**Background**

Small paint and adhesive fillers still stack full pails by hand. We build to order, about 40 lines a year, each for a single customer. They need an enclosed gantry palletizing line with a pallet magazine and conveyors, which takes pails from the filling line and delivers finished loads to a fork truck.

**Goals**

- Stack 800 pails an hour, over two shifts a day.
- Carry up to 160 kg at a time.
- Main container: 20 L lidded pail, 294 mm over the rim, 262 mm under it, 370 mm high, up to 30 kg. Three layers to a load.
- With change parts: 10 L pails 265 mm high, and containers up to 450 mm high and 40 kg, in two layers.
- Run half an hour between pallet refills by fork truck.
- Let two finished loads wait for the truck.

**Constraints**

- Pallets are 1200 x 1200 x 150 mm. Pails arrive in single file, touching, on a conveyor 710 mm above the floor.
- Floor space 8.3 x 3.3 m with doors shut. An overhead crane carries goods across the line, so nothing may stand above 3.7 m. Its hook reaches 5.5 m and may be used for installation.
- The line weighs under 4 t without full loads.
- Supply: 380 V three-phase, 7 kW; air at 0.6 MPa.
- Nobody may reach the moving head while it runs; safety distances to ISO 13855. A loss of air must not drop a pail.
- Works cost up to €40,000, for a selling price near €65,000.
- We are a sheet-metal and welding shop with a few fitters. Our milling machine takes 1.7 m, so no finished frame can be machined. At 40 lines a year we pay for no moulds or dies.

# The design

**Four pails at a time**

A pallet takes four pails across and four deep: at 295 mm pitch a row is 3 x 295 + 294 = 1179 mm long, and four rows at 300 mm are 1194 mm deep. Three layers make 48 pails. At 800 an hour, a load may take 216 s.

The furthest row is 1590 mm from the infeed. At 500 mm/s, two crossings, four strokes of 625 mm and 1.2 s of gripping take 12.6 s, or about 14 s with acceleration. A head for two pails would then stack only 514 an hour. Four pails of 40 kg also use the 160 kg exactly.

The infeed runs along the back, parallel to the pallet line, so a row crosses without being turned. The pallet rollers lie at 560 mm, which brings an empty pallet's deck level with the 710 mm infeed. Picking up and laying the first layer then need the same stroke.

**A lift that stays under the crane**

The lift needs 1115 mm: 740 down from its carrying height, to hook 10 L pails, and 375 up, for the third layer. A single ram through the roof would stand 1115 mm above guides at about 2.76 m, so it would pass 3.7 m. I hang two masts inside the cell, 1600 mm apart, with a beam between them. The top is then the lift motor's cable, at about 3.29 m.

The beam is two 50 x 70 x 5 tubes, 1354 mm long. Head and pails, about 205 kg, put 1006 N on each tube. As an even load that bends it 5WL³/384EI = 0.2 mm.

Beam, head and pails weigh about 285 kg, or 2.8 kN. A 3 kW servo through a 20:1 reducer and 17-tooth sprockets gives 4.1 kN continuously, enough for two shifts. Two 10B chains carry the beam. Each breaks at 22 kN, so one alone would hold the load nearly eight times over. A 20 N m brake holds 20 x 20 / 0.0432 = 9.3 kN.

**Crossing without racking**

The loaded portal weighs about 510 kg. One 1 kW servo turns a cross shaft with a belt at each side, so the two ends stay in step. Two servos would need a second drive and control to keep them together. The drive gives 1780 N, and 5200 N at peak. Stopping from 500 mm/s in 0.06 s takes 510 x 0.5 / 0.06 = 4250 N, plus the rotor's share, about a sixth: 4960 N in all. That leaves 5% on an estimated mass, so the portal must be weighed before release; above about 535 kg, its speed must come down.

With half the portal's weight at mid-span, a 120 x 120 x 5 runway beam sags about 0.6 mm over 2320 mm.

**Straight rails on frames we cannot machine**

Profile rails need a straight seat, and a welded frame does not give one. Having the cell milled outside would cost money and transport on every order. Each rail of the three servo axes therefore lies on its own finished steel bar, screwed to the painted frame over a shim at every screw. The lift and shift bars, 1500 and 1210 mm long, fit our mill and get a shoulder that locates the rail. The travel bars are 2120 mm, so they are sent out for grinding and have no shoulder. The left rail is set to a straightedge, and the right one follows the portal. Shims on the lift and travel blocks take up the weld distortion of the plates.

**Holding a pail whose neighbour touches it**

The rims stand 1 mm apart, so no finger can come down between them along the row. Suction would hang 40 kg on a snap-on lid. Squeezing the walls at a friction of 0.2 needs 392 / (2 x 0.2) = 980 N a side, against 300 N from a 32 mm guided cylinder.

I hook under the rim at its diagonals, where round pails leave room. Each pail has two fingers of 15 mm aluminium, front and rear, with flared legs and stainless claws that reach about 15 mm under the rim. Opened by 50 mm, the legs pass between 5 and 6 mm from the row already stacked. A rubber-faced disc presses the lid with 160 N. Each claw then carries (392 + 160) / 4 = 138 N. At its screw line that is 138 x 29 / 113 = 35 MPa, low for 304. The weight hangs on the hooks, and pilot check valves keep the fingers shut if air fails.

Each pail has its own gripper body, milled from 220 x 40 flat bar. Threaded rods set the pitch from 285 to 305 mm. The row always queues against one fixed stop, so its middle moves with the container's size. A ball screw shifts the head up to 100 mm each way to bring it over the pallet.

**Feeding rows and pallets**

After a pickup, an air-driven gate releases the next four pails. They travel 1220 mm at 105 mm/s, in 11.6 s. With the head's time at the row, that makes about 15 s, so the infeed sets the pace.

The magazine holds the stack on forked plates in the second pallet. Two air cylinders of 100 mm bore raise a table to the stack, then lower the freed pallet onto chains. Eleven 19 kg pallets weigh 2.05 kN, against 2 x 4.7 kN. The next pallet runs 2455 mm at 157 mm/s, in 16 s, following the finished load out.

A load of 48 x 30 + 19 = 1459 kg rests on nine rollers at 127 mm pitch, 1.6 kN each. Two discharge beds with their own gearmotors let two loads queue. A roller tilts out through a notch in the rear rail, so one can be changed alone. The price is a 15 mm sleeve at that end, and its M10 bolt must stay tight.

**Steel for forty a year**

Frames are mostly sawn hollow section, welded and painted. They keep the mass down and need no tooling. Panels are 2 mm sheet, laser-cut and folded, and shimmed to the frame. Their long cut edges need hand deburring before coating. Rollers, gearmotors, rails, reducers and cylinders are catalogue units.

**Keeping arms away from the head**

Sheet, acrylic and the control cabinet close the sides around the ways in and out, with hinged doors front and rear. Light curtains of 14 mm resolution watch the pallet exit, pallet slot and pail port. ISO 13855 gives 2000 mm/s x 0.095 s = 190 mm, and the exit curtain stands 190 mm outside the right mast. The slot's curtain is 195 mm from the hanging chain, and the port's 198 mm from the left mast's foot; a slower stop moves them out as well. Two eyes mute the exit curtain for a leaving load. About 200 mm then stays open in front of the load, so the control must hold the gantry still until the curtain watches again; that is to be proved on each line.

The rear doors, about 250 mm from the beam at its nearest, share a switch, and each front leaf has a lock. With the front row being laid, the hanging cable chain comes 162 mm from the door line. At 1600 mm/s the same stopping time needs 152 mm. At the very end of its range the chain would come to 132 mm, which is too near, so the control doesn't let the portal run past the front row. That limit alone cannot protect an arm. Springs therefore keep the front doors locked, and the locks release only when the gantry stands still: a second after both contactors have dropped, when even the brakes alone have stopped travel and lift. The shift servo has no brake: its run-out must be worked out, or a brake motor fitted. The locks add cost, and a short wait at the door.

**Cables, assembly and service**

Cables and air cross the roof in an enclosed chain, then drop to the beam in a hanging one. Conveyor cables lie in troughs behind the pallet line.

The frame is anchored first. Stacking conveyor and infeed enter from the left before that wall is closed. The portal is built aside and lowered through the roof. Carried in over the front, its masts must clear the roof beam at 2680 mm, so its top rises to about 4.7 m, within the crane's reach. Panels, discharge, magazine, cabinet, screen and doors follow. Jack screws tighten the travel belts and level the beam on its chains.

**Check against the brief**

- Output: 12 rows x 15 s + 16 s = 196 s a load, or 880 an hour by calculation; to be tested.
- Two shifts: the lift holds 2.8 of its 4.1 kN; endurance to be tested.
- 160 kg: lift, travel drive and claws carry it by calculation; the whole head is to be tested.
- 20 L pails in three layers: met; the head can carry the third layer's rows up to 260 mm above the second layer. Other containers: the stroke and the 450 mm port suit them; change parts to be tested.
- Refill: 11 pallets x 48 / 800 = 40 minutes; met in three layers. In two layers, 11 x 32 / 800 = 26 minutes; missed, until the magazine's cage is made 300 mm taller, for 13 pallets and 31 minutes. Two waiting loads: there is room for both, but the first discharge bed has no photo-eye, so the second load must be stopped there by time; to be tested.
- Pallet size and 710 mm infeed: met.
- Floor: 7.48 x 2.94 m over stops and anchor plates; met with the screen at the cell's side. Swung to the front, the screen takes the depth to 3.29 m; met. An arm 60 mm longer would make it 3.35 m, which is 50 mm too much. Height: 3.29 m; met.
- Mass: estimated 3.04 t; to be weighed.
- Supply: the motors' nameplates add up to 7.3 kW, but the lift needs only 2.8 kN x 0.5 m/s = 1.4 kW of its 3 kW at steady speed. The 7 kW draw is to be tested. All air units work at 0.6 MPa or less.
- Safety: the distances hold only if the 0.095 s does; to be timed on each line. The exit curtain has no margin: for each millisecond that the slowest timed stop takes beyond 0.095 s, it must stand 2 mm further out, on wider bars screwed over the welded ones. There is room for 30 mm; beyond that, the pallet guides behind it must be cut shorter and the air service unit moved. With a switch alone, the front doors would have 10 mm at the front row, and a shortfall of 20 mm at the end of the portal's range, so they are locked; the locks' release is to be tested on each line. Both discharge drives stand outside the cell, where people can reach them, so each has a chain case. The transfer chains' sprockets between magazine and cell are in reach too; they need a cover, which isn't in the model yet.
- Air loss: hooks and check valves hold the pails; to be tested.
- €40,000: not costed; the parts list must be priced before release. The unmachined frames, single travel servo, air-driven magazine and catalogue units serve it.

The model that follows shows the exit curtain at 190 mm, without the wider bars. Its place is settled by the timed stop, before anyone works beside the line.

design.py (build123d, millimetres) builds the pieces and their assembly, and ends with product, the parts list, where each made piece names the folder of its shop programs. Part 1 of 7:

FILE: design.py
"""Enclosed gantry palletizer for pails, with its pallet magazine, infeed and pallet conveyors.

X runs along the pallet flow, Y from the front doors to the back, Z up. The cell is centred on x = 0, its front on y = 0.
"""

import math
from contextlib import contextmanager
from functools import cache

from build123d import *


# ---- what the line handles
PALLET, PALLET_H, PALLET_DECK = 1200, 150, 30
PAIL_D, PAIL_H, PAIL_RIM, PAIL_NECK_D, PAIL_BASE_D = 294, 370, 45, 262, 244
PAIL_PITCH, ROW_PITCH, PAILS_IN_ROW, ROWS_STACKED = PAIL_D + 1, 300, 4, 3  # the pails queue rim to rim
LINE_Y, INFEED_Y = 960, 2100  # middle of the pallet line, and of the infeed
ROLLER_TOP, STACK_X = 560, -30  # the pallets' way, and the middle of the pallet that is being loaded
INFEED_TOP = ROLLER_TOP + PALLET_H

# ---- cell frame, panels and doors
CELL_W, CELL_D, CELL_H = 2000, 2560, 2680
POST, BEAM_H, CELL_WALL, CAP_T = 120, 80, 5, 5
POST_X = (CELL_W - POST) / 2
SPAN_X, SPAN_Y = CELL_W - 2 * POST, CELL_D - 2 * POST
SILL_TOP, DOOR_SILL, LINTEL = 200, 560, 2105  # top of the low beams; the door opening
HOOD_Z = LINTEL + BEAM_H
PANEL_T, PANEL_FLANGE, PANEL_SET, PANEL_HOLE, PANEL_GAP = 2, 35, 2, 20, 3  # PANEL_SET: behind the frame's face; PANEL_GAP: to the welded frame, all round
HOOD_SCREWS, SIDE_SCREWS, SKIRT_SCREWS = 1200, 800, 240  # between the screws of a flange
ANCHOR_PLATE, ANCHOR_EAR = (110, 330, 12), (100, 206, 15)
MULLION, MULLION_Y, CABINET_RAIL_Z, CABINET_RAIL_T = 60, 1770, (800, 1960), 15
CURTAIN, CURTAIN_END, CURTAIN_EAR, CURTAIN_SLOT = (28, 32), 5, 8, 10  # a light curtain's section, its blind end, from there to its screw
EXIT_FIELD, EXIT_CURTAIN_X, CURTAIN_BARS, CURTAIN_BAR_T = 1500, 1040, (85, 145), 5  # across the pallets' way out, 190 from the right mast
ENTRY_FIELD, ENTRY_CURTAIN_X, FIELD_OVER = 450, -925, 15  # across the two ways in; every field begins FIELD_OVER above the rollers
PORT_BAR_W, PORT_BAR_IN = 35, 10  # the pails' curtain stands outside the wall on two bars, so far from the edges of their uprights
PORT_CURTAIN_X = (CURTAIN[0] - CELL_W) / 2 - PORT_BAR_W
MUTING_X, MUTING_Z, MUTING_ARM = (625, 855), 860, (280, 40, 6)  # two eyes that see the pails of a leaving pallet
PALLET_SLOT_TOP, PAIL_PORT = ROLLER_TOP + PALLET_H + 15, (330, 1170)  # the left wall's two openings; the port's width and top, for containers to 450 high
WALL_SCREWS, LOW_SCREWS, LOW_SCREWS_Z = (360, 1200), 150, 330  # between the screws of the left wall's two panels, and of the side skirts
SIDE_PANE_Z, SIDE_PANE_T, PANE_STRIP, PANE_SCREWS, PANE_HOLE = 1250, 6, (40, 6), 370, 11  # window in the left wall
DOOR_GAP, STILE_W, STILE_T, PANE_T, PANE_SEAT = 3, 36, 20, 6, 10
DOOR_W, DOOR_H, DOOR_Z = SPAN_X / 2 - 2 * DOOR_GAP, LINTEL - DOOR_SILL - 10, (LINTEL + DOOR_SILL) / 2
BAND_H, BAND_T, BAND_Z = 110, 3, 1295
HINGE_PITCH, HINGE_H, HINGE_LEAF, HINGE_T, HINGE_HOLES = 665, 60, 29, 8, (18, 36)
SWITCH_HOLES, SWITCH_Y, ACTUATOR_HOLES = 78, 45, (40, 62)  # door interlock
DOOR_LOCK, DOOR_LOCK_FOOT, DOOR_LOCK_STUD = (30, 30, 120), (24, 5, 18), (10, 18, 20)  # a front leaf's lock; its foot's reach, thickness and screw pitch; its stud's diameter, length and place under the stile's top
DOOR_LOCK_X, DOOR_LOCK_Y = DOOR_GAP + STILE_W / 2 - 3, SWITCH_Y - 15  # the lock's middle and its face
BOW_D, BOW_HOLES, BOW_OUT = 10, 120, 45  # door handle
STATION, STATION_HOLES, STATION_Z, STATION_Y = (68, 68, 56), 88, 1350, 400  # stop buttons on the rear post and on the magazine

# ---- screen arm and cabinet
ARM_Y, ARM_Z, ARM_PIVOT_X, ARM_REACH = 80, 2170, 1062, 355
ARM_TUBE, ARM_JOINT, ARM_SOCKET, ARM_LEG, ARM_PAD_T = 60, 76, 40, 104, 12
ARM_BASE_Z, ARM_BASE_HOLES, ARM_CABLE_Z, ARM_CABLE_HOLE = 2025, (44, 40), 2088, 25
PENDANT_W, PENDANT_H, PENDANT_D, PENDANT_Z, COUPLING_H, COUPLING_HOLES = 420, 350, 130, 1480, 66, (96, 60)
FRONT_PLATE, FRONT_HOLES = (330, 250, 3), (310, 230)
SCREEN, SCREEN_AT, SCREEN_BODY, SCREEN_HOLES = (204, 145), (-25, 0), (180, 124), (193, 100)
BUTTON_X, BUTTON_Y = 115, (62, 14, -44)
CABINET_W, CABINET_H, CABINET_D, CABINET_T, CABINET_LIP = 620, 1400, 300, 2, 45
CABINET_AT = (POST_X, 2110, 1380)  # the middle of its back
CABINET_BOLTS, CABINET_HINGES, CABINET_LEDGE = 400, 1000, (60, 40, 20)  # the ledge's section, and how far it reaches under the cabinet
MOUNTING_PLATE, SPACER_AT, SPACER_D, SPACER_L = (470, 1274), (420, 1240), 20, 12
FAN_AT, FAN, FAN_HOLES, FAN_DEEP, AIR_UNIT_AT, AIR_UNIT_HOLES = (390, 150), 230, 200, (60, 6), (-400, 215), 90  # on the side: up, out from the back
CABINET_FLANGE, REBATE_LAP, GASKET, GASKET_SQUEEZE = 20, 25, (16, 8), 2.5  # the door's edge presses a foam gasket on a rebate
GLAND_HOLE, GLAND_PITCH, GLANDS, GLAND_RING, NUT_PLATE = 50, 100, 5, 14, (20, 32, 5)  # GLAND_RING: the ways of a cable entry

# ---- guides, shafts, belts and chains
RAILS = {30: dict(w=28, h=26, pitch=80, screw=8, sink=12, top=45, block=(97, 70, 60), holes=(40, 40), deep=12),
         20: dict(w=20, h=17.5, pitch=60, screw=5, sink=8.5, top=30, block=(77, 50, 44), holes=(36, 32), deep=7.5)}
SHAFT_D, KEY_W, KEY_H, KEY_L, KEY_SEAT = 30, 8, 7, 32, 4  # DIN 6885 A
GROUND_D, LEAD_IN = SHAFT_D - 0.04, (0.4, 1.5)  # shafts and guide rods, ground from the bar; the taper at their ends, deep and long
BORE_CHAMFER = 0.8
# No weldment is machined. Each rail lies on one finished bar, which is levelled on shims and screwed to the painted frame; the blocks of Y and Z are shimmed too
SEAT_STOCK, LANE_DEPTH = 2, 1  # milled off a bar under its rail, which lies against the shoulder that is left, and off a plate under a block
RAIL_SHIM, BAR_SINK, SHIM, SHIM_LANE = (30, 40, 2), 6.5, (66, 56, 2), 72  # BAR_SINK: the counterbores of a bar's M6 screws
PILLOW_H, PILLOW_BOLTS, PILLOW_FOOT, FLANGE_BOLTS = 42.9, 121, 17, 117  # UCP206, UCFL206
CHAINS = {"10B": dict(pitch=15.875, roller=10.16, inner=9.65, outer=17, plate=14.7),
          "08B": dict(pitch=12.7, roller=8.51, inner=7.75, outer=14.5, plate=11.8)}
SEAT_PLAY = 0.35  # between a roller or belt tooth and its gap
HOIST_TEETH, ROLLER_TEETH, PULLEY_TEETH = 17, 14, 26
BELT_PITCH, BELT_W, BELT_BACK, BELT_TOOTH = 8, 30, 2.2, 3.4  # HTD 8M
PULLEY_R = PULLEY_TEETH * BELT_PITCH / (2 * math.pi) - 0.7
STOP_PLATE, STOP_HOLE_Y, STOP_HOLES, BUFFER_D, BUFFER_L = (80, 75, 15), 50, 44, 40, 40
REDUCER, REDUCER_HOLES, REDUCER_PLATE_T, PAD_T = 110, 86, 12, 20
SERVOS = {80: dict(spigot=70, holes=63.6, screw=5, shaft=19, out=35), 130: dict(spigot=110, holes=102.5, screw=8, shaft=24, out=55)}  # by flange
BOSS, LUG_REACH, BACKING_BAR, TAKE_UP_WINDOW = (30, 25, 10), 24, (180, 40, 10), 30
TAKE_UP, TAKE_UP_SLOTS, CHAIN_OFF = (190, 50, 12), 140, 24  # CHAIN_OFF: from the face that carries the idler

# ---- travel (Y): the portal on the roof
Y_TRAVEL, Y_RESERVE, Y_RATIO = 1600, 20, 20  # Y_RESERVE: range to spare at each end
Y_MID = INFEED_Y - Y_TRAVEL / 2
Y_RAIL_X, Y_RAIL_L, Y_PAD_W, Y_BLOCKS = 915, 2120, 50, 300
Y_PADS = ((60, 235), (2365, CELL_D))  # welded on before and behind each rail, for the idler and the pillow block
Y_BAR_T, Y_BAR_STOCK, Y_BAR_SCREWS, Y_BAR_SINK = 15.5, 16, (240, 9), 14.5  # the bar under a rail: ground, and as bought; pitch and count of its screws; their countersinks
Y_DRIVE, Y_IDLER, Y_BELT_X, Y_REDUCER_X = 2476, 140, 972, -300
Y_PAD_TOP, Y_RAIL_Z = CELL_H + PAD_T, CELL_H + RAIL_SHIM[2] + Y_BAR_T
Y_SHAFT_Z, Y_SHAFT_L = Y_PAD_TOP + PILLOW_H, 1982
IDLER_BRACKET, IDLER_SLOTS, IDLER_SLOT_X, IDLER_SLOT_L, IDLER_W = (140, 70, 10), 90, -5, 25, 44  # the angle's length, legs and wall
END_PLATE_X, END_PLATE_L, END_PLATE_T = (770, 1005), 400, 20
END_PLATE_Z, BLOCK_LANE = Y_RAIL_Z + RAILS[30]["top"] + SHIM[2] - LANE_DEPTH, 64
BRIDGE_Z = END_PLATE_Z + END_PLATE_T
CLAMP, CLAMP_HOLES, CLAMP_CAP_T, CLAMP_SLOT = (58, 80), (44, 48), 15, 16  # the slots give a belt pitch of play, to square the portal
CROSS_TUBE, CROSS_TUBE_L, CROSS_TUBE_Y = 80, 1750, 150
ROOF_CARRIER, HANG_CARRIER, CARRIER_CHEEK, CARRIER_LINK = (120, 50), (80, 36), 6, 50  # the two cable chains, wide and high
CARRIER_LID, CARRIER_BAR = 46, 28  # the roof chain is shut by lids, the hanging one has open crossbars
CARRIER_FOOT, CARRIER_REACH, CARRIER_HOLES = (40, 10), 35, 40  # their end brackets; CARRIER_REACH: from the last link to the screws
ROOF_CHAIN_X, ROOF_CHAIN_R, ROOF_CHAIN_Y, ROOF_CHAIN_RUNS = 1000, 75, 1270, (220, 940)
TRAY_Z, TRAY_T, TRAY_W, TRAY_H, TRAY_Y = 2915, 3, 130, 30, (900, 1950)  # with the portal at the front, the chain stands 440 beyond it on its link stops
TRAY_POST, TRAY_POST_Z = (45, 8), (2615, 2670, 2870)  # the upright's section; its foot on the runway beam, and its arm's underside

# ---- lift (Z): two masts and the lifting beam
Z_DOWN, Z_UNDER, Z_UP, Z_RATIO = 625, 115, 375, 20  # Z_DOWN sets a 20 L pail down; Z_UNDER further, the hooks pass under the rim of a 10 L pail, 265 high
MAST, MAST_WALL, MAST_X, MAST_Z, MAST_HEAD_L = 100, 5, 800, (1270, 3095), 180
MAST_FACE = MAST_X - MAST / 2
TIE_W, TIE_H = 60, 100
Z_SHAFT_Z, Z_SHAFT_L, Z_REDUCER_X = MAST_Z[1] + PAD_T + PILLOW_H, 1650, 600
Z_BAR, Z_BAR_SCREWS, Z_RAIL_L, Z_RAIL_Z, Z_BLOCK_Z = (40, 10), (200, 8), 1500, 2230, (2295, 2500)
Z_CHAIN_X, Z_CHAIN_C = MAST_FACE - CHAIN_OFF, 112.5 * CHAINS["10B"]["pitch"]
CARRIAGE_T, CARRIAGE_TOP, CARRIAGE_W, CARRIAGE_WAIST = 15, 2560, 190, 2080
CARRIAGE_X = MAST_FACE - RAIL_SHIM[2] - Z_BAR[1] - RAILS[30]["top"] - SHIM[2] + LANE_DEPTH - CARRIAGE_T  # its inner face
LIFT_TUBE, LIFT_WALL, LIFT_Z, LIFT_W = (50, 70), 5, 1855, 340
TERMINAL_BOX, TERMINAL_BOX_X, TERMINAL_BOX_HOLES = (115, 80, 85), -610, 95  # on the beam's left end
LUG_Z, LUG_T, LUG_Y, LUG_L = 2220, 30, (60, 125), 150
ANCHOR, ANCHOR_LINKS, ANCHOR_SCREWS = (50, 25, 80), 50, 58  # chain anchor: out, across, high; pitches under the shaft
ANCHOR_PLAY, JACK_LUG, JACK_GAP = 16, (18, 20, 15), 14  # slots and a jack screw level the beam over one chain pitch
GUARD_X, GUARD_Z, GUARD_OUT, GUARD_T, GUARD_SCREWS = (-670, 700), (3020, 3075, 3185), 38, 2, 600
HANG_CHAIN_X, HANG_CHAIN_R, HANG_CHAIN_Z, HANG_CHAIN_RUNS, HANG_PAD = -690, 63, 1490, (430, 1285), (70, 100, 6)

# ---- shift (X) and head
X_TRAVEL, X_LEAD, X_RAIL_L, X_BAR, X_BAR_SCREWS = 200, 10, 1210, (30, 10), (180, 7)  # each gripper hangs from one block on each rail
X_NUT, X_THREAD, X_BEARING_X = -80, 360, 180  # the nut bracket stands on the second gripper; X_BEARING_X: from there to the housing
X_HOUSING, X_HOUSING_WALL, X_HOUSING_FOOT, X_HOUSING_SCREWS = (89, 80, 97), 12, (25, 45), (46, 32)  # out from the tube, high, long; its foot, from the screw's axis
X_SCREW_Y, X_SCREW_Z = LIFT_W / 2 - LIFT_TUBE[0] - RAIL_SHIM[2] - X_HOUSING_FOOT[1], LIFT_Z + LIFT_TUBE[1] / 2
X_BEARING_PCD, X_BEARING_BORE, X_MOTOR_SEAT = 44, 36, 14  # FK12; the depth of the servo's seat and threads
NUT_PCD, NUT_BRACKET, NUT_BORE, NUT_BRACKET_SCREWS, NUT_BRACKET_TAP = 38, (200, 120, 20), 28, 104, 20
GRIPPER, GRIPPER_FLOOR = (220, 356, 40), 18  # one body for each pail
GRIPPER_POCKET, GRIPPER_GROOVE, GRIPPER_SINK = (204, 222, 11), 48, 8  # the pocket with its corner radius, a block's groove, the counterbores' depth
TIE_ROD_L, TIE_ROD_Z = 120, 29  # threaded rods join the grippers, and set them to rows of 285 to 305 pitch
HOSE_HOLE, HOSE_HOLE_AT, HOSE_WINDOW, HOSE_LANE = 15, (92, -22), 50, (-10, 1900)  # in a gripper's floor, and in the nut bracket
HEAD_TOP = LIFT_Z - RAIL_SHIM[2] - X_BAR[1] - RAILS[20]["top"]  # the top of the grippers' floors
HEAD_Z = HEAD_TOP - GRIPPER_FLOOR
GRIP_STROKE, GUIDED, GUIDED_PLATE, GUIDED_HOLES, GUIDED_FRONT_HOLES = 50, (112, 48, 87), (5, 12), (80, 36), 70
FINGER_Y, FINGER_T, FINGER_HOOK = 114, 15, 21  # shut, the legs centre the rim and a claw lies 15 under it; open, it passes 24 outside of it
FINGER_POST, FINGER_LEG, FINGER_TOP, FINGER_BAR, FINGER_KNEE = (74, 110), (93, 131), 21, (-24, 13), -62  # a leg's sides above and below; heights from the cylinder's axis
CLAW_T, CLAW_SCREWS, CLAW_TAP = 5, 20, 11
HELD_Z = 1335  # bottom of the pails in the head
COMPACT = {32: dict(side=46, holes=34, screw=5, rod=16, tap=8, short=33, stroke=30),
           50: dict(side=64, holes=50, screw=6, rod=20, tap=10, short=40, stroke=80),
           100: dict(side=117, holes=94, screw=12, rod=30, tap=20, short=63, stroke=380)}  # short: length without the stroke
ROD_OUT, PRESSER_D, PRESSER_T, PRESSER_PAD_T, STEM_D = 8, 120, 8, 4, 16
PRESSER_OUT = COMPACT[32]["stroke"] - 5  # a presser meets the lid with stroke to spare
VALVES, VALVE_HOLES, HEAD_VALVES_X = (170, 60, 36), 154, -54  # on the first gripper, from its middle

# ---- roller conveyors. tube: from a rail's web to the roller's tube; legs: the width over them;
# drive_links: from the motor to each of the two rollers that it drives; tilt: at which a roller lifts out
PALLET_ROLLS = dict(chain="10B", d=76, axle=20, bolt=10, width=1440, top=ROLLER_TOP, rail=(462, 572), t=4, lips=(60, 30), rows=(18, 42), tube=65, legs=1440,
                    drive_links=11, tilt=4.5)
INFEED_ROLLS = dict(chain="08B", d=50, axle=14, bolt=8, width=440, top=INFEED_TOP, rail=(640, 730), t=3, lips=(50, 22), rows=(14, 34), tube=55, legs=428,
                    drive_links=26, tilt=13)
LINKS_BETWEEN_ROLLERS, RAIL_GAP, END_HOLES = 8, 2, (14, 44)  # END_HOLES: from a rail's end, and one above the other
STACKING_ROLLERS, DISCHARGE_ROLLERS, INFEED_ROLLERS, INFEED_X = 17, 12, 24, -581
STACKING_LEGS, DISCHARGE_LEGS, END_LEGS, INFEED_LEGS = (-780, 361, 782), (-602, 298, 719), (-530, 265, 686), (-1160, -119, 704, 1125)
LEG, LEG_Z, LEG_PLATE_T, FOOT_D, SPAR, SPAR_Z, TIE_Z = 80, 115, 10, 100, 60, (210, 420), (215, 155)
MOTOR_PLATE, MOTOR_FEET, MOTOR_H, MOTOR_NOSE = (480, 136, 10), (140, 90), 90, 125  # MOTOR_NOSE: from the sprocket to the feet
MOTOR_FOOT_T, AXLE_SLOT, CHAIN_CASE, CASE_FACE, CASE_SCREWS = 14, 25, (196, 164, 70), 24, (140, 13)  # CASE_FACE: behind the rail's web
TROUGH, TROUGH_T, TROUGH_SHORT, TROUGH_HOLE = (54, 38), 2, 45, (100, 30)  # cable troughs behind the pallet line; TROUGH_SHORT: from a rail's end
GUIDE_IN, GUIDE_BAR, GUIDE_Z, GUIDE_BRACKETS = 110, (60, 8), 580, 1016  # GUIDE_IN: from the rail's outer face
END_GUIDE, END_GUSSETS, END_STOP_TOP, DRIVE_GUARD = (1384, 68), 820, 610, (340, 15)
END_STOP_T, END_FLARE = 8, (70, 25)
AXLE_SPACER, RAIL_NOTCH = 15, 13  # from the inside of a rear rail's web to an axle's end, and to the notch over it
ROW_STOP_T, ROW_STOP_Z, ROW_BAR, ROW_BAR_Z = 6, (800, 1075), (200, 40, 20), 840  # the stop meets the first pail's rim, its bar the pail's side
GATE_X, GATE_OUT, GATE_SHELF, GATE_SHELF_Y = -780, 300, (120, 116, 6), 26  # holds the fifth pail 40 off the row; GATE_SHELF_Y: from the cylinder's middle
GATE_BLADE, GATE_BLADE_T, GATE_ANGLE = (50, 65, 70, 40), 8, 60  # its foot to each side, its arm, and its height
MOTOR_PITCHES = {"stacking": 4.5, "discharge": 4, "end": 4, "infeed": 9}  # each motor's place, in roller pitches from its conveyor's middle
CELL_GUIDE, CELL_GUIDE_Z, CELL_GUIDE_ENDS, CELL_GUIDE_X = 25, 675, (-770, 950), 698.5
CELL_GUIDE_WALL, CELL_GUIDE_FLARE = 2, (75, 15, 110)  # the lead-in at its left end: radius, angle and straight
CELL_BRACKET, CELL_BRACKET_Z, CELL_BRACKET_SCREWS = (100, 180, 6), 592, (72, 128)
GUIDE_PAD, GUIDE_PAD_HOLES, CHAIN_KEEPER, WEAR_TAPE_T = (72, 40, 12), 36, (14, 6), 1
FENCE_Z, FENCE, FENCE_POSTS, FENCE_KNOB_X, KNOB = 810, (40, 6), (-9, -3, 3, 9), -1713, (25, 40)  # the posts stand between rollers, so many pitches from the middle

# ---- pallet magazine
MAG_X, MAG_W, MAG_D, MAG_H, MAG_LEG, MAG_WALL = -2485, 1500, 1760, 965, 100, 4
MAG_LOW, MAG_LOW_Z, MAG_HIGH, MAG_FRONT, MAG_INNER_X = 150, 305, 120, 50, 240
MAG_PLATE, MAG_EAR = (100, 140, 10), (80, 100, 10)
CAGE_H, CAGE_IN, CAGE_POST, CAGE_BAR, CAGE_BAND, CAGE_BARS = 2290, 660, (90, 120), (80, 50), 150, (560, 660)
FLARE_H, FLARE_OUT, FLARE_LAP, FLARE_T, FLARE_L = 110, 75, 40, 3, (1640, 1200)
CAGE_TAB, CAGE_TAB_Z = (55, 90, 4), 1805
CORNER_X, CORNER_Z, CORNER_T, CORNER_PLAY, CORNER_SLOTS = (400, 640), (440, 1190, 1300), 5, 10, 120
CORNER_WING, REAR_CORNER_Z = 690, (440, 1065, 1175)  # the front guides reach out to here, over and under the side beams; the rear ones end lower
STACK_GAP, HOLDER_W, HOLDER_T, HOLDER_BITE, TINE_X, HOLDER_RAIL_X, HOLDER_RAIL_L = 30, 780, 8, 62, (210, 390), 130, 180
HOLDER_TOP, HOLDER_BLOCK_Y = 978, 682
TRANSFER_BEAM, TRANSFER_WALL, TRANSFER_Y, TRANSFER_X = (50, 90), 5, 510, (-730, 1350)  # TRANSFER_Y: inner face
TRANSFER_IDLER_X, TRANSFER_LINKS, TRANSFER_SHAFT_L, TRANSFER_MOTOR_Y = -620, 118, 1240, 300
STRIP, STRIP_X, STRIP_SCREWS = (40, 25), (-500, 1170), 480
TABLE_TOP, TABLE_L, TABLE_Y, LIFT_X, GUIDE_ROD_Y, GUIDE_ROD_L = 550, 1100, 340, 420, 130, 490
MAG_TROUGH_X, TRANSFER_TROUGH_X, MAG_TROUGH_HOLE = (-750, 700), (700, 1435), -635  # two lengths that meet on the right rear leg
LIFT_SHELF, SHELF_STOOLS, TABLE_PLATE_T, TABLE_PLATE_W, TABLE_Z, BUSH_PCD = (510, 360, 12), 280, 15, 140, 520, 60

STEEL, SHEET, STAINLESS, C45, ALUMINIUM, PROFILE = "mild steel S235", "steel DC01", "stainless steel 304", "steel C45", "aluminium 6061-T6", "aluminium 6063-T6"
GREY, RED, DULL_RED, CAST_GREY, BLACK = "#c6c7c1 paint", "#9c1b22 paint", "#85707a paint", "#97989f paint", "#1c1c1e paint"
CLEARANCE = {4: 4.5, 5: 5.5, 6: 6.6, 8: 9, 10: 11, 12: 13.5, 14: 15.5, 16: 17.5, 20: 22}
PITCH = {4: 0.7, 5: 0.8, 6: 1, 8: 1.25, 10: 1.5, 12: 1.75, 14: 2, 16: 2, 20: 2.5}
SINK_D = {6: 13.44, 8: 17.92}  # the heads of ISO 10642
HEAD_D = {4: 7, 5: 8.5, 6: 10, 8: 13, 10: 16, 12: 18, 14: 21}
WASHERS = {6: (6.4, 12, 1.6), 8: (8.4, 16, 1.6), 10: (10.5, 20, 2), 14: (15, 28, 2.5)}  # ISO 7089: bore, outside, thickness
NUTS = {5: (8, 4.7), 6: (10, 5.2), 8: (13, 6.8), 10: (16, 8.4), 12: (18, 10.8), 16: (24, 14.8)}  # ISO 4032: across flats, height
PX, NX, PY, NY, UP, DOWN = (1, 0, 0), (-1, 0, 0), (0, 1, 0), (0, -1, 0), (0, 0, 1), (0, 0, -1)
ABOVE, BELOW, CUT = (Align.CENTER, Align.CENTER, Align.MIN), (Align.CENTER, Align.CENTER, Align.MAX), Mode.SUBTRACT
SIDES, MIDDLE = (-1, 1), [(0, 0)]


# ======== The list of pieces, and features that many of them share ========

PIECES, SHAPES = {}, {}


def made(name, material=STEEL, finish=GREY, **more):
    """Lists the piece that the function below builds as one that the shop makes."""
    def listed(make):
        PIECES[name] = dict(folder=make.__name__.removeprefix("make_"), material=material, finish=finish, **more)
        SHAPES[name] = make if hasattr(make, "cache_info") else cache(make)
        return SHAPES[name]
    return listed


def bought(name, sold_as, finish, material="steel", **more):
    """Lists the piece that the function below builds as a bought unit, or as a part of one."""
    def listed(make):
        PIECES[name] = dict(bought=sold_as, material=material, finish=finish, **more)
        SHAPES[name] = make if hasattr(make, "cache_info") else cache(make)
        return SHAPES[name]
    return listed


def at(x=0, y=0, z=0, up=UP, along=None):
    """A place whose Z points along up and whose X along along; on an upright face its Y points up."""
    return Location(Plane((x, y, z), along or (PX if up[2] else Vector(UP).cross(Vector(up))), up))


def pair(x=0, y=0):
    return [(-x / 2, -y / 2), (x / 2, y / 2)]


def grid(x, y):
    return [(i * x / 2, j * y / 2) for i in SIDES for j in SIDES]


def row(pitch, count, y=0):
    return [((k - (count - 1) / 2) * pitch, y) for k in range(count)]


def shifted(spots, *origins):
    return [(u + x, v + y) for x, y in origins for u, v in spots]


def threads(d, depth, spots, face, male=False, pitch=None):
    """The threads of a bought piece, depth deep behind a face."""
    ends = lambda u, v, z: [round(c, 3) for c in (face * Pos(u, v, z)).position]
    return [{"male": male, "d": d, "pitch": pitch or PITCH[d], "from": ends(u, v, 0), "to": ends(u, v, -depth)} for u, v in spots]


def circles(d, spots):
    with Locations(*spots):
        Circle(d / 2, mode=CUT)


def slots(d, length, spots, angle=0):
    with Locations(*spots):
        SlotOverall(length, d, rotation=angle, mode=CUT)


def drill(d, depth, spots, face):
    """Holes into a face. One of a screw's own diameter is tapped."""
    with Locations(*[face * Pos(u, v) for u, v in spots]):
        Cylinder(d / 2, depth, align=BELOW, mode=CUT)


def counterbore(screw, depth, sink, spots, face):
    """Clearance holes for ISO 4762 screws, whose heads lie sink deep."""
    drill(CLEARANCE[screw], depth, spots, face)
    drill(HEAD_D[screw] + 1, sink, spots, face)


def blind_tap(d, depth, spots, face):
    """Blind tapped holes: the tap drill goes three pitches deeper and ends in its point."""
    core, floor = d - PITCH[d], depth + 3 * PITCH[d]
    drill(d, depth, spots, face)
    drill(core, floor, spots, face)
    with Locations(*[face * Pos(u, v, -floor) for u, v in spots]):
        Cone(0, core / 2, 0.3 * core, align=BELOW, mode=CUT)


def block(x, y, z, mode=Mode.ADD):
    """A box between two values along each axis."""
    with Locations((sum(x) / 2, sum(y) / 2, sum(z) / 2)):
        Box(abs(x[1] - x[0]), abs(y[1] - y[0]), abs(z[1] - z[0]), mode=mode)


def barrel(d, z, spots=MIDDLE, face=Location(), mode=Mode.ADD):
    """Cylinders between two heights over a face."""
    with Locations(*[face * Pos(u, v, min(z)) for u, v in spots]):
        Cylinder(d / 2, abs(z[1] - z[0]), align=ABOVE, mode=mode)


def hexagon(across, z, face=Location(), mode=Mode.ADD):
    with BuildSketch(Plane(face * Pos(0, 0, min(z))), mode=Mode.PRIVATE) as section:
        RegularPolygon(across / 2, 6, major_radius=False)
    extrude(section.sketch, abs(z[1] - z[0]), mode=mode)


def turned(*outline):
    """A solid of revolution about Z from its half section (radius, height)."""
    with BuildPart(mode=Mode.PRIVATE) as piece:
        with BuildSketch(Plane.XZ):
            Polygon(*outline, align=None)
        revolve(axis=Axis.Z)
    return piece.part


def tube(w, h, wall, length, *holes):
    """A hollow section along X about the origin, w wide and h high. holes: (diameter, spots, side) through one wall."""
    with BuildPart() as piece:
        with BuildSketch(Plane.YZ):
            RectangleRounded(w, h, 2 * wall)
            RectangleRounded(w - 2 * wall, h - 2 * wall, wall, mode=CUT)
        extrude(amount=length / 2, both=True)
        for d, spots, side in holes:  # a spot is (along X, across the wall in Y or Z)
            points = [(u, side[1] * w / 2, v) if side[1] else (u, v, side[2] * h / 2) for u, v in spots]
            with Locations(*[at(*p, up=side) for p in points]):
                Cylinder(d / 2, 1.2 * wall, align=BELOW, mode=CUT)
    return piece.part


def plate(w, h, t, *holes, r=0):
    """A plate about the origin, standing t high on z = 0, with corners of radius r. holes: (diameter, spots)."""
    with BuildPart() as piece:
        with BuildSketch():
            RectangleRounded(w, h, r) if r else Rectangle(w, h)
            for d, spots in holes:
                circles(d, spots)
        extrude(amount=t)
    return piece.part


def folded(t, *path, r=None):
    """The section of a bent strip t thick. One face follows path and the metal lies to its left; r is the inside radius."""
    r = r or (t if t < 6 else 1.25 * t)
    points = [Vector(p) for p in path]
    left = [Vector(UP).cross(b - a).normalized() for a, b in zip(points, points[1:])]
    back = [p + (a + b) * (t / (1 + a.dot(b))) for p, a, b in zip(points, left[:1] + left, left + left[-1:])]
    with BuildSketch(mode=Mode.PRIVATE) as section:
        Polygon(*points, *back[::-1], align=None)
        for k in range(1, len(points) - 1):
            radii = (r + t, r) if left[k - 1].cross(left[k]).Z > 0 else (r, r + t)
            for corner, radius in zip((points[k], back[k]), radii):
                fillet(section.vertices().sort_by_distance(corner)[0], radius)
    return section.sketch


def strip(section, x):
    """Extrudes a section (Y, Z) between two values of X."""
    extrude(Plane.YZ.offset(min(x)) * section, abs(x[1] - x[0]), dir=PX)


def tray(w, h, t, flange):
    """A panel on z = 0 with its four edges folded up, and open corners."""
    with BuildPart(mode=Mode.PRIVATE) as piece:
        for plane, across, along in ((Plane.XZ, w, h), (Plane.YZ, h, w)):
            section = folded(t, (-across / 2, flange), (-across / 2, 0), (across / 2, 0), (across / 2, flange))
            extrude(plane * section, along / 2 - 3 * t, both=True)
    return piece.part


def bore_mouths(d, ends):
    """Lead-in chamfers on a bore along Z, at its lower and its upper end."""
    for z, way in zip(ends, (DOWN, UP)):
        with Locations(at(z=z, up=way)):
            Cone(d / 2, d / 2 + BORE_CHAMFER, BORE_CHAMFER, align=BELOW, mode=CUT)


def keyed_bore(ends, screw_z, reach):
    """A bore for the 30 shaft with its keyway toward +X, and a tapped hole for the set screw opposite."""
    barrel(SHAFT_D, ends, mode=CUT)
    bore_mouths(SHAFT_D, ends)
    block((0, SHAFT_D / 2 + 3.3), (-KEY_W / 2, KEY_W / 2), ends, CUT)
    drill(6, reach, MIDDLE, at(-reach, 0, screw_z, NX))


def set_screw_thread(screw_z, reach):
    return threads(6, reach - SHAFT_D / 2, MIDDLE, at(-reach, 0, screw_z, NX))


def ground_profile(ends):
    """The outside (radius, length) of a shaft or rod, with a lead-in at each end."""
    (low, high), r, (deep, long) = sorted(ends), GROUND_D / 2, LEAD_IN
    return [(r - deep, low), (r, low + long), (r, high - long), (r - deep, high)]


def ground_bar(ends):
    return turned((0, min(ends)), *ground_profile(ends), (0, max(ends)))


def rail_bar(length, w, t, size, screws):
    """The finished bar under a profile rail, t high, with a shoulder toward -Y. Its own screws are sunk under the rail."""
    with BuildPart() as bar:
        Box(length, w, t, align=ABOVE)
        block((-length / 2, length / 2), (-w / 2, -RAILS[size]["w"] / 2), (t, t + SEAT_STOCK))
        drill(RAILS[size]["screw"], t, rail_holes(size, length), at(z=t))
        counterbore(6, t, BAR_SINK, screws, at(z=t))
    return bar.part


def keyed_shaft(ends, keys):
    """A ground shaft between two values of X, with keyways on top."""
    with BuildPart() as shaft:
        add(at(up=PX, along=DOWN) * ground_bar(ends))
        with BuildSketch(Plane.XY.offset(SHAFT_D / 2 - KEY_SEAT)):
            with Locations(*[(x, 0) for x in keys]):
                SlotOverall(KEY_L, KEY_W)
        extrude(amount=KEY_SEAT, mode=CUT)
    return shaft.part


def half_shafts(length, reducer, wheels):
    """Ends and keyways of the left and the right shaft that meet in a reducer's hub; each has one key there and one under its wheel."""
    return [((reducer + side, side * length / 2), (reducer + side * (KEY_L / 2 + 8), side * wheels)) for side in SIDES]


# ======== Standard parts ========

@cache
def make_cap_screw(d, length):
    with BuildPart() as screw:  # ISO 4762
        add(turned((0, -length), (d / 2, -length), (d / 2, 0), (HEAD_D[d] / 2, 0), (HEAD_D[d] / 2, d), (0, d)))
        hexagon({4: 3, 5: 4, 6: 5}.get(d, d - 2), (0.45 * d, d), mode=CUT)
    return screw.part


@cache
def make_hexagon_bolt(d, length):
    with BuildPart() as bolt:  # ISO 4017
        barrel(d, (-length, 0))
        hexagon(HEAD_D[d], (0, {8: 5.3, 10: 6.4}[d]))
    return bolt.part


def countersunk_screw(d, length, key):
    with BuildPart() as screw:
        add(turned((0, -length), (d / 2, -length), (d / 2, (d - SINK_D[d]) / 2), (SINK_D[d] / 2, 0), (0, 0)))
        hexagon(key, (-0.375 * d, 0), mode=CUT)
    return screw.part


@bought("Countersunk screw", "ISO10642 M8x20", "zinc steel")
def make_countersunk_screw():
    return countersunk_screw(8, 20, 5)


@bought("Runway screw", "ISO10642 M6x25", "zinc steel")
def make_runway_screw():
    return countersunk_screw(6, 25, 4)


@bought("Set screw", "ISO4026 M6x8", "blackened steel")
def make_set_screw():
    with BuildPart() as screw:
        barrel(6, (-8, 0))
        hexagon(3, (-3.5, 0), mode=CUT)
    return screw.part


def washer(bore, outside, t):
    return turned((bore / 2, 0), (outside / 2, 0), (outside / 2, t), (bore / 2, t))


@cache
def make_washer(d):
    return washer(*WASHERS[d])


PANE_WASHER = (6.4, 22, 2)


@bought("Pane washer", "large washer ISO7094 M6, 22 outside", "zinc steel", grams=5)
def make_pane_washer():
    return washer(*PANE_WASHER)


def hexagon_nut(d):
    across, height = NUTS[d]
    with BuildPart() as nut:
        hexagon(across, (0, height))
        barrel(d, (0, height), mode=CUT)
    return nut.part


@bought("Nut M5", "ISO4032 M5", "zinc steel")
def make_nut_m5():
    return hexagon_nut(5)


@bought("Nut M6", "ISO4032 M6", "zinc steel")
def make_nut_m6():
    return hexagon_nut(6)


@bought("Nut M8", "ISO4032 M8", "zinc steel")
def make_nut_m8():
    return hexagon_nut(8)


@bought("Nut M10", "ISO4032 M10", "zinc steel")
def make_nut_m10():
    return hexagon_nut(10)


@bought("Nut M12", "ISO4032 M12", "zinc steel")
def make_nut_m12():
    return hexagon_nut(12)


@bought("Lock nut", "ISO4032 M16", "zinc steel")
def make_lock_nut():
    return hexagon_nut(16)


@made("Tapped boss")
def make_tapped_boss():
    return plate(*BOSS, (6, MIDDLE), r=3)  # welded where a wall is too thin for a thread; under an earth lug its face stays bare


@bought("Earth lug", "ring terminal M6 for 6 mm2, with a toothed washer", "tin", "copper", grams=4)
def make_earth_lug():
    with BuildPart() as lug:  # the lead leaves toward +X
        barrel(12, (0, 1))
        block((0, 14), (-3, 3), (0, 1))
        barrel(6, (12, LUG_REACH), face=at(z=3.2, up=PX))
        drill(CLEARANCE[6], 1, MIDDLE, at(z=1))
    return lug.part


@bought("Key", "parallel key DIN6885 A 8 x 7 x 32, steel C45", "steel", C45)
def make_key():
    with BuildPart() as key:
        with BuildSketch():
            SlotOverall(KEY_L, KEY_W)
        extrude(amount=KEY_H)
    return key.part


@bought("Levelling foot", "levelling foot M16 x 110, pressed steel base 100, 1500 kg", "zinc steel", grams=420,
        threads=threads(16, 100, MIDDLE, at(z=145), male=True))
def make_levelling_foot():
    with BuildPart() as foot:
        add(turned((0, 0), (FOOT_D / 2, 0), (FOOT_D / 2, 6), (20, 26), (13, 34), (8, 34), (8, 145), (0, 145)))
        hexagon(24, (34, 45))
    return foot.part


@bought("Buffer", "polyurethane buffer 40 x 40 with M10 stud", "#b08a2e plastic", "TPU", grams=75, threads=threads(10, 14, MIDDLE, at(), male=True))
def make_buffer():
    return turned((0, -14), (5, -14), (5, 0), (BUFFER_D / 2, 0), (BUFFER_D / 2, BUFFER_L - 6), (BUFFER_D / 2 - 5, BUFFER_L), (0, BUFFER_L))


@bought("Limit sensor", "photoelectric sensor M12, background suppression, 10 to 60 mm, 24 V PNP, with lock nut", "nickel", "brass", grams=25,
        threads=threads(12, 20, MIDDLE, at(z=5), male=True, pitch=1))
def make_limit_sensor():
    with BuildPart() as sensor:  # set to 43: it switches 8 before the buffer is met, and stays 7 clear when that is squeezed by 28
        add(turned((0, -26), (4.5, -26), (4.5, -15), (6, -15), (6, 5), (0, 5)))
        hexagon(17, (0, 4))
    return sensor.part


@bought("Photo-eye", "diffuse photoelectric sensor M18, 300 mm, 24 V PNP, with lock nut and M12 plug", "black plastic", "PBT-GF30", grams=40,
        threads=threads(18, 44, MIDDLE, at(z=10), male=True, pitch=1))
def make_photo_eye():
    with BuildPart() as eye:
        add(turned((0, -46), (6, -46), (6, -34), (9, -34), (9, 10), (0, 10)))
        hexagon(24, (0, 5))
    return eye.part


# ---- profile rails and their blocks (ISO 12090-1, narrow blocks): the rail's underside on z = 0, along X

def rail_section(size, play=0):
    w, h = RAILS[size]["w"] / 2 + play, RAILS[size]["h"]
    half = [(w, 0), (w, 0.45 * h), (w - 0.14 * h, 0.58 * h), (w - 0.14 * h, 0.68 * h), (w, 0.8 * h), (w, h + play)]
    with BuildSketch(mode=Mode.PRIVATE) as section:
        Polygon(*half, *[(-u, v) for u, v in half[::-1]], align=None)
    return section.sketch


def rail_holes(size, length):
    return row(RAILS[size]["pitch"], int((length - 18) // RAILS[size]["pitch"]) + 1)


def profile_rail(size, length):
    s = RAILS[size]
    with BuildPart() as rail:
        strip(rail_section(size), (-length / 2, length / 2))
        drill(CLEARANCE[s["screw"]], s["h"], rail_holes(size, length), at(z=s["h"]))
        drill(HEAD_D[s["screw"]] + 1, s["sink"], rail_holes(size, length), at(z=s["h"]))
    return rail.part


def rail_block(size):
    s = RAILS[size]
    over_caps, steel, w = s["block"]
    with BuildPart() as carriage:
        block((-steel / 2, steel / 2), (-w / 2, w / 2), (5, s["top"]))
        block((-over_caps / 2, over_caps / 2), (1 - w / 2, w / 2 - 1), (5, s["top"] - 2))  # end caps with wipers
        extrude(Plane.YZ * rail_section(size, 0.06), over_caps, both=True, mode=CUT)
        drill(s["screw"], s["deep"], grid(*s["holes"]), at(z=s["top"]))
    return carriage.part


def block_threads(size):
    return threads(RAILS[size]["screw"], RAILS[size]["deep"], grid(*RAILS[size]["holes"]), at(z=RAILS[size]["top"]))


RAIL_30, RAIL_20 = "profile rail and carriage 30, standard, cut to length, 38.7 kN", "profile rail and carriage 20, standard, cut to length, 17.8 kN"


@bought("Travel rail", RAIL_30, "ground steel", "bearing steel", grams=9480)
def make_travel_rail():
    return profile_rail(30, Y_RAIL_L)


@bought("Lift rail", RAIL_30, "ground steel", "bearing steel", grams=6700)
def make_lift_rail():
    return profile_rail(30, Z_RAIL_L)


@bought("Shift rail", RAIL_20, "ground steel", "bearing steel", grams=2670)
def make_shift_rail():
    return profile_rail(20, X_RAIL_L)


@bought("Holder rail", RAIL_20, "ground steel", "bearing steel", grams=400)
def make_holder_rail():
    return profile_rail(20, HOLDER_RAIL_L)


@bought("Block 30", RAIL_30, "ground steel", "bearing steel", grams=880, threads=block_threads(30))
def make_block_30():
    return rail_block(30)


@bought("Block 20", RAIL_20, "ground steel", "bearing steel", grams=300, threads=block_threads(20))
def make_block_20():
    return rail_block(20)


@made("Rail shim", STAINLESS, "stainless steel")
def make_rail_shim():
    return plate(*RAIL_SHIM, (CLEARANCE[6], MIDDLE), r=3)  # its thickness is chosen screw by screw, until the bar lies straight within 0.05


# ---- bearing units: the shaft along Z, the insert's middle on z = 0

PILLOW_BLOCK, FLANGE_UNIT = "plummer block ball bearing P206, bore 30, locked by a set screw", "two-bolt flange ball bearing FL206, bore 30, locked by a set screw"


def bearing_seat():
    add(turned((0, -20), (27, -20), (27, -9.5), (19.9, -9.5), (19.9, -5), (24.05, -5), (24.05, 5), (19.9, 5), (19.9, 9.5), (27, 9.5), (27, 30), (0, 30)), mode=CUT)


def inner_ring():
    with BuildPart() as ring:
        add(turned((15, -15.9), (19.85, -15.9), (19.85, -4.95), (24, -4.95), (24, 4.95), (19.85, 4.95), (19.85, 22.2), (15, 22.2)))  # with its balls
        bore_mouths(SHAFT_D, (-15.9, 22.2))
        drill(6, 20, MIDDLE, at(-20, 0, 17, NX))
    return ring.part


@bought("Pillow block", PILLOW_BLOCK, GREY, "cast iron", grams=1160)
def make_pillow_block():
    with BuildPart() as housing:
        block((-82.5, 82.5), (-PILLOW_H, PILLOW_FOOT - PILLOW_H), (-24, 24))
        with BuildSketch():
            Circle(41)
            Polygon((-45, PILLOW_FOOT - PILLOW_H), (45, PILLOW_FOOT - PILLOW_H), (41, 0), (-41, 0), align=None)
        extrude(amount=13, both=True)
        barrel(8, (38, 54), face=at(up=PY))  # grease nipple
        bearing_seat()
        with BuildSketch(Plane.XZ):
            with Locations(*pair(PILLOW_BOLTS)):
                SlotOverall(21, 17)
        extrude(amount=PILLOW_H, mode=CUT)
    return housing.part


@bought("Pillow block ring", PILLOW_BLOCK, "bright steel", "bearing steel", grams=140, threads=set_screw_thread(17, 19.85))
def make_pillow_block_ring():
    return inner_ring()


@bought("Flange bearing", FLANGE_UNIT, BLACK, "cast iron", grams=790)
def make_flange_bearing():
    with BuildPart() as housing:
        with BuildSketch(Plane.XY.offset(-18)):
            Circle(40)
            with Locations(*pair(FLANGE_BOLTS)):
                Circle(15.5)
            Polygon((-65, -14), (-17, -36), (17, -36), (65, -14), (65, 14), (17, 36), (-17, 36), (-65, 14), align=None)
            circles(16, pair(FLANGE_BOLTS))
        extrude(amount=13)
        barrel(78, (-5, 13))
        bearing_seat()
    return housing.part


@bought("Flange bearing ring", FLANGE_UNIT, "bright steel", "bearing steel", grams=140, threads=set_screw_thread(17, 19.85))
def make_flange_bearing_ring():
    return inner_ring()


# ---- sprockets and roller chains: the teeth about z = 0, a gap toward +X

def pitch_radius(chain, teeth):
    return CHAINS[chain]["pitch"] / 2 / math.sin(math.pi / teeth)


def tooth_width(chain):
    return CHAINS[chain]["inner"] - 0.8


def sprocket_teeth(chain, teeth, z=0):
    r, seat = pitch_radius(chain, teeth), CHAINS[chain]["roller"] / 2 + SEAT_PLAY
    with BuildSketch(mode=Mode.PRIVATE) as gap:
        with BuildLine():
            flank = ThreePointArc((r - 0.5 * seat, 0.866 * seat), (r - seat, 0), (r - 0.5 * seat, -0.866 * seat))
            Polyline(flank @ 1, (r + seat, -1.6 * seat), (r + seat, 1.6 * seat), flank @ 0)
        make_face()
    with BuildSketch(Plane.XY.offset(z), mode=Mode.PRIVATE) as rim:
        Circle(r + 0.6 * seat)
        with PolarLocations(0, teeth):
            add(gap.sketch, mode=CUT)
    extrude(rim.sketch, tooth_width(chain) / 2, both=True)


def chain_pins(chain, teeth, wheels, slack_seats=False):
    """The pins of a chain that runs anticlockwise round equal sprockets (x, y, angle of a gap).
    Its rollers lie on the floors of their seats; with slack_seats only those at the ends of the first run do."""
    r, pitch, step = pitch_radius(chain, teeth), CHAINS[chain]["pitch"], 360 / teeth
    centres = [Vector(x, y) for x, y, _ in wheels]
    normals = [math.degrees(math.atan2((b - a).Y, (b - a).X)) - 90 for a, b in zip(centres, centres[1:] + centres[:1])]
    wraps = []
    for k, (centre, wheel) in enumerate(zip(centres, wheels)):
        start = normals[k - 1]
        end = start + (normals[k] - start) % 360
        seats = range(math.ceil((start - wheel[2]) / step - 0.26), math.floor((end - wheel[2]) / step + 0.26) + 1)
        on_floor = lambda n: not slack_seats or (k, n) in ((0, seats[-1]), (1, seats[0]))
        wraps.append([centre + Vector(r - (SEAT_PLAY - 0.02) * on_floor(n), 0).rotate(Axis.Z, wheel[2] + n * step) for n in seats])
    pins = []
    for wrap, following in zip(wraps, wraps[1:] + wraps[:1]):
        run = following[0] - wrap[-1]
        links = round(run.length / pitch)
        pins += wrap + [wrap[-1] + run * (n / links) for n in range(1, links)]
    return pins


def roller_chain(chain, pins, hollow=()):
    """The rollers between two rows of plates, which are drawn as plain bands; hollow: the joints that take an anchor's pins."""
    s, outer, inner = CHAINS[chain], [], []
    for before, pin, after in zip(pins[-1:] + pins, pins, pins[1:] + pins[:1]):
        if (pin - before).cross(after - pin).length > 0.01:
            out = (after - before).cross(Vector(UP)).normalized() * s["plate"] / 2
            outer.append(pin + out)
            inner.append(pin - out)
    band = Face(Wire.make_polygon(outer), [Wire.make_polygon(inner)])
    plates = [Solid.extrude(Pos(0, 0, side * s["inner"] / 2) * band, (0, 0, side * (s["outer"] - s["inner"]) / 2)) for side in SIDES]
    rollers = [Solid.make_cylinder(s["roller"] / 2, s["inner"], Plane((pin.X, pin.Y, -s["inner"] / 2))) for pin in pins]
    with BuildPart() as loop:
        add(plates + rollers, clean=False)
        if hollow:
            drill(5.15, s["outer"], [(p.X, p.Y) for p in hollow], at(z=s["outer"] / 2))
    return loop.part


HOIST_R = pitch_radius("10B", HOIST_TEETH)
IDLER_SPROCKET = "idler sprocket 10B-1, 17 teeth, with sealed ball bearing, bore 12"


@bought("Sprocket", "sprocket 10B-1, 17 teeth, bore 30, keyway 8", "blackened steel", C45, grams=720, threads=set_screw_thread(18, 28))
def make_sprocket():
    with BuildPart() as wheel:
        sprocket_teeth("10B", HOIST_TEETH)
        barrel(56, (0, 28))
        keyed_bore((-tooth_width("10B") / 2, 28), 18, 28)
    return wheel.part


def idler_hub(width):
    """The inner rings and sleeve of an idler's bearings, for an M12 screw."""
    return turned((6.25, -width / 2), (11, -width / 2), (11, -4), (15, -4), (15, 4), (11, 4), (11, width / 2), (6.25, width / 2))


def idler_race(width):
    add(turned((0, -width), (11.05, -width), (11.05, -4.05), (15.05, -4.05), (15.05, 4.05), (11.05, 4.05), (11.05, width), (0, width)), mode=CUT)


@bought("Idler sprocket", IDLER_SPROCKET, "blackened steel", C45, grams=420)
def make_idler_sprocket():
    with BuildPart() as wheel:
        sprocket_teeth("10B", HOIST_TEETH)
        barrel(50, (-9, 9))
        idler_race(10)
    return wheel.part


@bought("Idler sprocket hub", IDLER_SPROCKET, "bright steel", "bearing steel", grams=70)
def make_idler_sprocket_hub():
    return idler_hub(2 * (CHAIN_OFF - TAKE_UP[2]))


@made("Take-up plate", finish="zinc steel")
def make_take_up_plate():
    with BuildPart() as piece:  # carries an idler sprocket; its slots tighten the chain
        with BuildSketch():
            RectangleRounded(*TAKE_UP[:2], 6)
            circles(12, MIDDLE)
            slots(CLEARANCE[8], 25, pair(TAKE_UP_SLOTS))
        extrude(amount=TAKE_UP[2])
    return piece.part


def take_up_holes(spot, side):
    """In a tube's wall: for a take-up plate's screws, and a window for the tip of the idler's screw."""
    return (CLEARANCE[8], shifted(pair(TAKE_UP_SLOTS), spot), side), (TAKE_UP_WINDOW, [spot], side)


@made("Backing bar")
def make_backing_bar():
    return plate(*BACKING_BAR, (8, pair(TAKE_UP_SLOTS)))  # inside the tube behind a take-up plate, plug welded through the window


# ---- air cylinders: the rod along +Z out of the face on z = 0

def compact_length(bore):
    return COMPACT[bore]["short"] + COMPACT[bore]["stroke"]


def compact_holes(bore):
    return grid(COMPACT[bore]["holes"], COMPACT[bore]["holes"])


def compact_ports(bore):
    return [at(COMPACT[bore]["side"] / 2 + 12, 0, z, PX) for z in (-10, 10 - compact_length(bore))]


def compact_body(bore, tapped=False):
    s, length = COMPACT[bore], compact_length(bore)
    with BuildPart() as body:
        with BuildSketch():
            RectangleRounded(s["side"], s["side"], 5)
            with PolarLocations(s["side"] / 2, 3, 90, 270):
                Rectangle(5, 4, mode=CUT)  # slots for the reed switches
        extrude(amount=-length)
        for port in compact_ports(bore):
            barrel(14, (-12, 0), face=port)  # with a flow valve
        barrel(bore, (-length + 6, -s["short"] + 16), mode=CUT)
        barrel(s["rod"] + 0.1, (-s["short"] + 16, 0), mode=CUT)
        drill(*((s["screw"], 2 * s["screw"]) if tapped else (CLEARANCE[s["screw"]], length)), compact_holes(bore), at())
    return body.part

def compact_rod(bore):
    s, length = COMPACT[bore], compact_length(bore)
    with BuildPart() as rod:
        barrel(bore - 0.1, (6 - length, 16 - length))  # piston, drawn in
        barrel(s["rod"], (16 - length, ROD_OUT))
        drill(s["tap"], 2 * s["tap"], MIDDLE, at(z=ROD_OUT))
    return rod.part


def rod_thread(bore):
    return threads(COMPACT[bore]["tap"], 2 * COMPACT[bore]["tap"], MIDDLE, at(z=ROD_OUT))


GUIDED_CYLINDER = "guided air cylinder 32 x 50 with reed switches and pilot check valve, 400 N at 5 bar"
GUIDED_L = GUIDED[2] + sum(GUIDED_PLATE)
GUIDED_TOP = at(0, GUIDED[1] / 2, GUIDED[2] / 2, PY)
GUIDED_PORTS = [at(GUIDED[0] / 2 + 10, 0, z, PX) for z in (12, GUIDED[2] - 15)]


@bought("Guided cylinder", GUIDED_CYLINDER, "anodised aluminium", "aluminium", grams=1150, threads=threads(6, 14, grid(*GUIDED_HOLES), GUIDED_TOP))
def make_guided_cylinder():
    w, h, length = GUIDED  # its back on z = 0, the mounting face toward +Y
    with BuildPart() as body:
        block((-w / 2, w / 2), (-h / 2, h / 2), (0, length))
        chamfer(body.edges().filter_by(Axis.Z), 3)
        drill(16.1, length, pair(GUIDED_HOLES[0]), at(z=length))
        barrel(32, (6, 14 + GRIP_STROKE), mode=CUT)
        barrel(12.1, (14, length), mode=CUT)
        for port in GUIDED_PORTS:
            barrel(12, (-10, 0), face=port)
        drill(6, 14, grid(*GUIDED_HOLES), GUIDED_TOP)
    return body.part


@bought("Guided cylinder slide", GUIDED_CYLINDER, "dark grey steel", grams=700, threads=threads(8, 12, pair(GUIDED_FRONT_HOLES), at(z=GUIDED_L)))
def make_guided_cylinder_slide():
    w, h, _ = GUIDED
    with BuildPart() as slide:
        block((1 - w / 2, w / 2 - 1), (2 - h / 2, h / 2 - 2), (GUIDED_L - GUIDED_PLATE[1], GUIDED_L))
        barrel(16, (2, GUIDED_L - GUIDED_PLATE[1]), pair(GUIDED_HOLES[0]))
        barrel(12, (14, GUIDED_L - GUIDED_PLATE[1]))
        barrel(31.9, (6, 14))
        drill(8, 12, pair(GUIDED_FRONT_HOLES), at(z=GUIDED_L))
    return slide.part


VALVE_PORTS = [[at(x, y, VALVES[2]) for _, y in pair(0, 22)] for x, _ in row(22, 6)]  # the two outlets of each of an island's six valves


@bought("Valve island", "valve island, six 5/2 solenoid valves 24 V 1 W, with regulator and 24 sensor inputs", "#a9adb0 plastic", "aluminium", grams=1300)
@bought("Magazine valve island", "valve island, two 5/3 solenoid valves with pilot check and four 5/2, 24 V 1 W, with 16 sensor inputs", "#a9adb0 plastic", "aluminium", grams=1400)
def make_valve_island():
    w, d, h = VALVES
    with BuildPart() as island:
        block((-w / 2, w / 2), (-d / 2, d / 2), (0, 14))
        for ports in VALVE_PORTS:
            x = ports[0].position.X
            block((x - 10, x + 10), (4 - d / 2, d / 2 - 4), (14, h - 8))
            for port in ports:
                barrel(11, (-8, 0), face=port)
        drill(CLEARANCE[6], 14, pair(VALVE_HOLES), at(z=14))
    return island.part


# ---- servo motors: the shaft along +Z out of the flange on z = 0

def servo_holes(flange):
    return grid(SERVOS[flange]["holes"], SERVOS[flange]["holes"])


def servo_plugs(flange, length):
    """The tips of the encoder plug and of the power plug."""
    return [at(0, 0.65 * flange, z, PY) for z in (20 - length, -length / 2)]


def servo_case(flange, length):
    s = SERVOS[flange]
    with BuildPart() as case:
        block((-flange / 2, flange / 2), (-flange / 2, flange / 2), (-length + 30, -10))
        chamfer(case.edges().filter_by(Axis.Z), 0.22 * flange)
        block((-flange / 2, flange / 2), (-flange / 2, flange / 2), (-10, 0))
        barrel(s["spigot"] - 0.02, (0, 3))
        barrel(0.75 * flange, (-length, -length + 30))  # encoder
        for plug in servo_plugs(flange, length):
            barrel(0.27 * flange, (-0.3 * flange, 0), face=plug)
        barrel(0.5 * flange + 1, (-length + 44, -24), mode=CUT)  # stator bore
        barrel(s["shaft"] + 0.1, (-length + 10, 3), mode=CUT)
        drill(CLEARANCE[s["screw"]], 10, servo_holes(flange), at())
        barrel(HEAD_D[s["screw"]] + 2.5, (-length, -10), servo_holes(flange), mode=CUT)
    return case.part


def servo_rotor(flange, length, keyed=True):
    r, out = SERVOS[flange]["shaft"] / 2, SERVOS[flange]["out"]
    with BuildPart() as rotor:
        add(turned((0, 10.1 - length), (r, 10.1 - length), (r, 44.1 - length), (0.25 * flange, 44.1 - length), (0.25 * flange, -24.1), (r, -24.1), (r, out), (0, out)))
        if keyed:
            block((0, r + 2.5), (-3, 3), (8, out - 2))
    return rotor.part


def input_shaft(flange, nose, play=0):
    """The outside of a reducer's input shaft, which reaches from the motor's flange to the wheel."""
    r, shoulder, tip = SERVOS[flange]["shaft"] / 2 + 6 + play, SERVOS[flange]["out"] + 10 + play, nose + REDUCER / 2 - 36.1 + 20 * play
    return turned((0, 6 - play), (r, 6 - play), (r, shoulder), (8 + play, shoulder), (8 + play, tip), (0, tip))


def reducer_pinion(flange, nose):
    r, out = SERVOS[flange]["shaft"] / 2, SERVOS[flange]["out"]
    with BuildPart() as pinion:
        add(input_shaft(flange, nose))
        barrel(2 * r, (0, out + 2), mode=CUT)
        block((0, r + 2.8), (-3, 3), (0, out + 2), CUT)
    return pinion.part


def hollow_hub(half):
    """The hollow output of a gearbox that is half wide to each side, with its wheel and a collar for the set screw."""
    with BuildPart() as hub:
        add(turned((0, -half), (23, -half), (23, -10), (36, -10), (36, 10), (23, 10), (23, half + 14), (0, half + 14)))
        keyed_bore((-half, half + 14), half + 7, 23)
    return hub.part


def hub_room(half):
    add(turned((0, -half), (23.05, -half), (23.05, -10.1), (36.5, -10.1), (36.5, 10.1), (23.05, 10.1), (23.05, half), (0, half)), mode=CUT)


def motor_seat(nose):
    return at(REDUCER / 2 + nose, 0, 0, NX, UP)


def angle_reducer(flange, nose):
    """Right-angle planetary reducer: the output along Z, the mounting face toward -Z, the motor toward +X."""
    half, s, seat = REDUCER / 2, SERVOS[flange], motor_seat(nose)
    with BuildPart() as case:
        Box(REDUCER, REDUCER, REDUCER)
        chamfer(case.edges().filter_by(Axis.Z), 5)
        barrel(min(flange, REDUCER) - 4, (14, nose), face=seat)  # planetary stage
        block((half + nose - 14, half + nose), (-flange / 2, flange / 2), (-flange / 2, flange / 2))
        hub_room(half)
        add(seat * input_shaft(flange, nose, 0.05), mode=CUT)
        barrel(s["spigot"] + 0.04, (0, 3.5), face=seat, mode=CUT)
        barrel(s["shaft"] + 8, (0, 6), face=seat, mode=CUT)
        drill(s["screw"], 14, servo_holes(flange), seat * Pos(0, 0, 14))
        drill(8, 16, grid(REDUCER_HOLES, REDUCER_HOLES), at(z=-half, up=DOWN))
    return case.part


def reducer_threads(flange, nose):
    feet = threads(8, 16, grid(REDUCER_HOLES, REDUCER_HOLES), at(z=-REDUCER / 2, up=DOWN))
    return feet + threads(SERVOS[flange]["screw"], 14, servo_holes(flange), motor_seat(nose) * at(up=DOWN))


# ---- cable chains: two runs along +X from a bend about the origin, each with an end bracket. A chain rolls link by link, and its bend
# goes half as far as the moving end. Here the whole chain goes with its bend, and the ends of its runs slide past the brackets

def carrier_foot(h, r, run, side, sunk=True):
    """The face that the end bracket of the run on y = side * r is screwed to; a sunk bracket's foot lies clear of the run."""
    return at(run + CARRIER_REACH, side * r - h / 2 - CARRIER_FOOT[1] * sunk, 0, PY, UP)
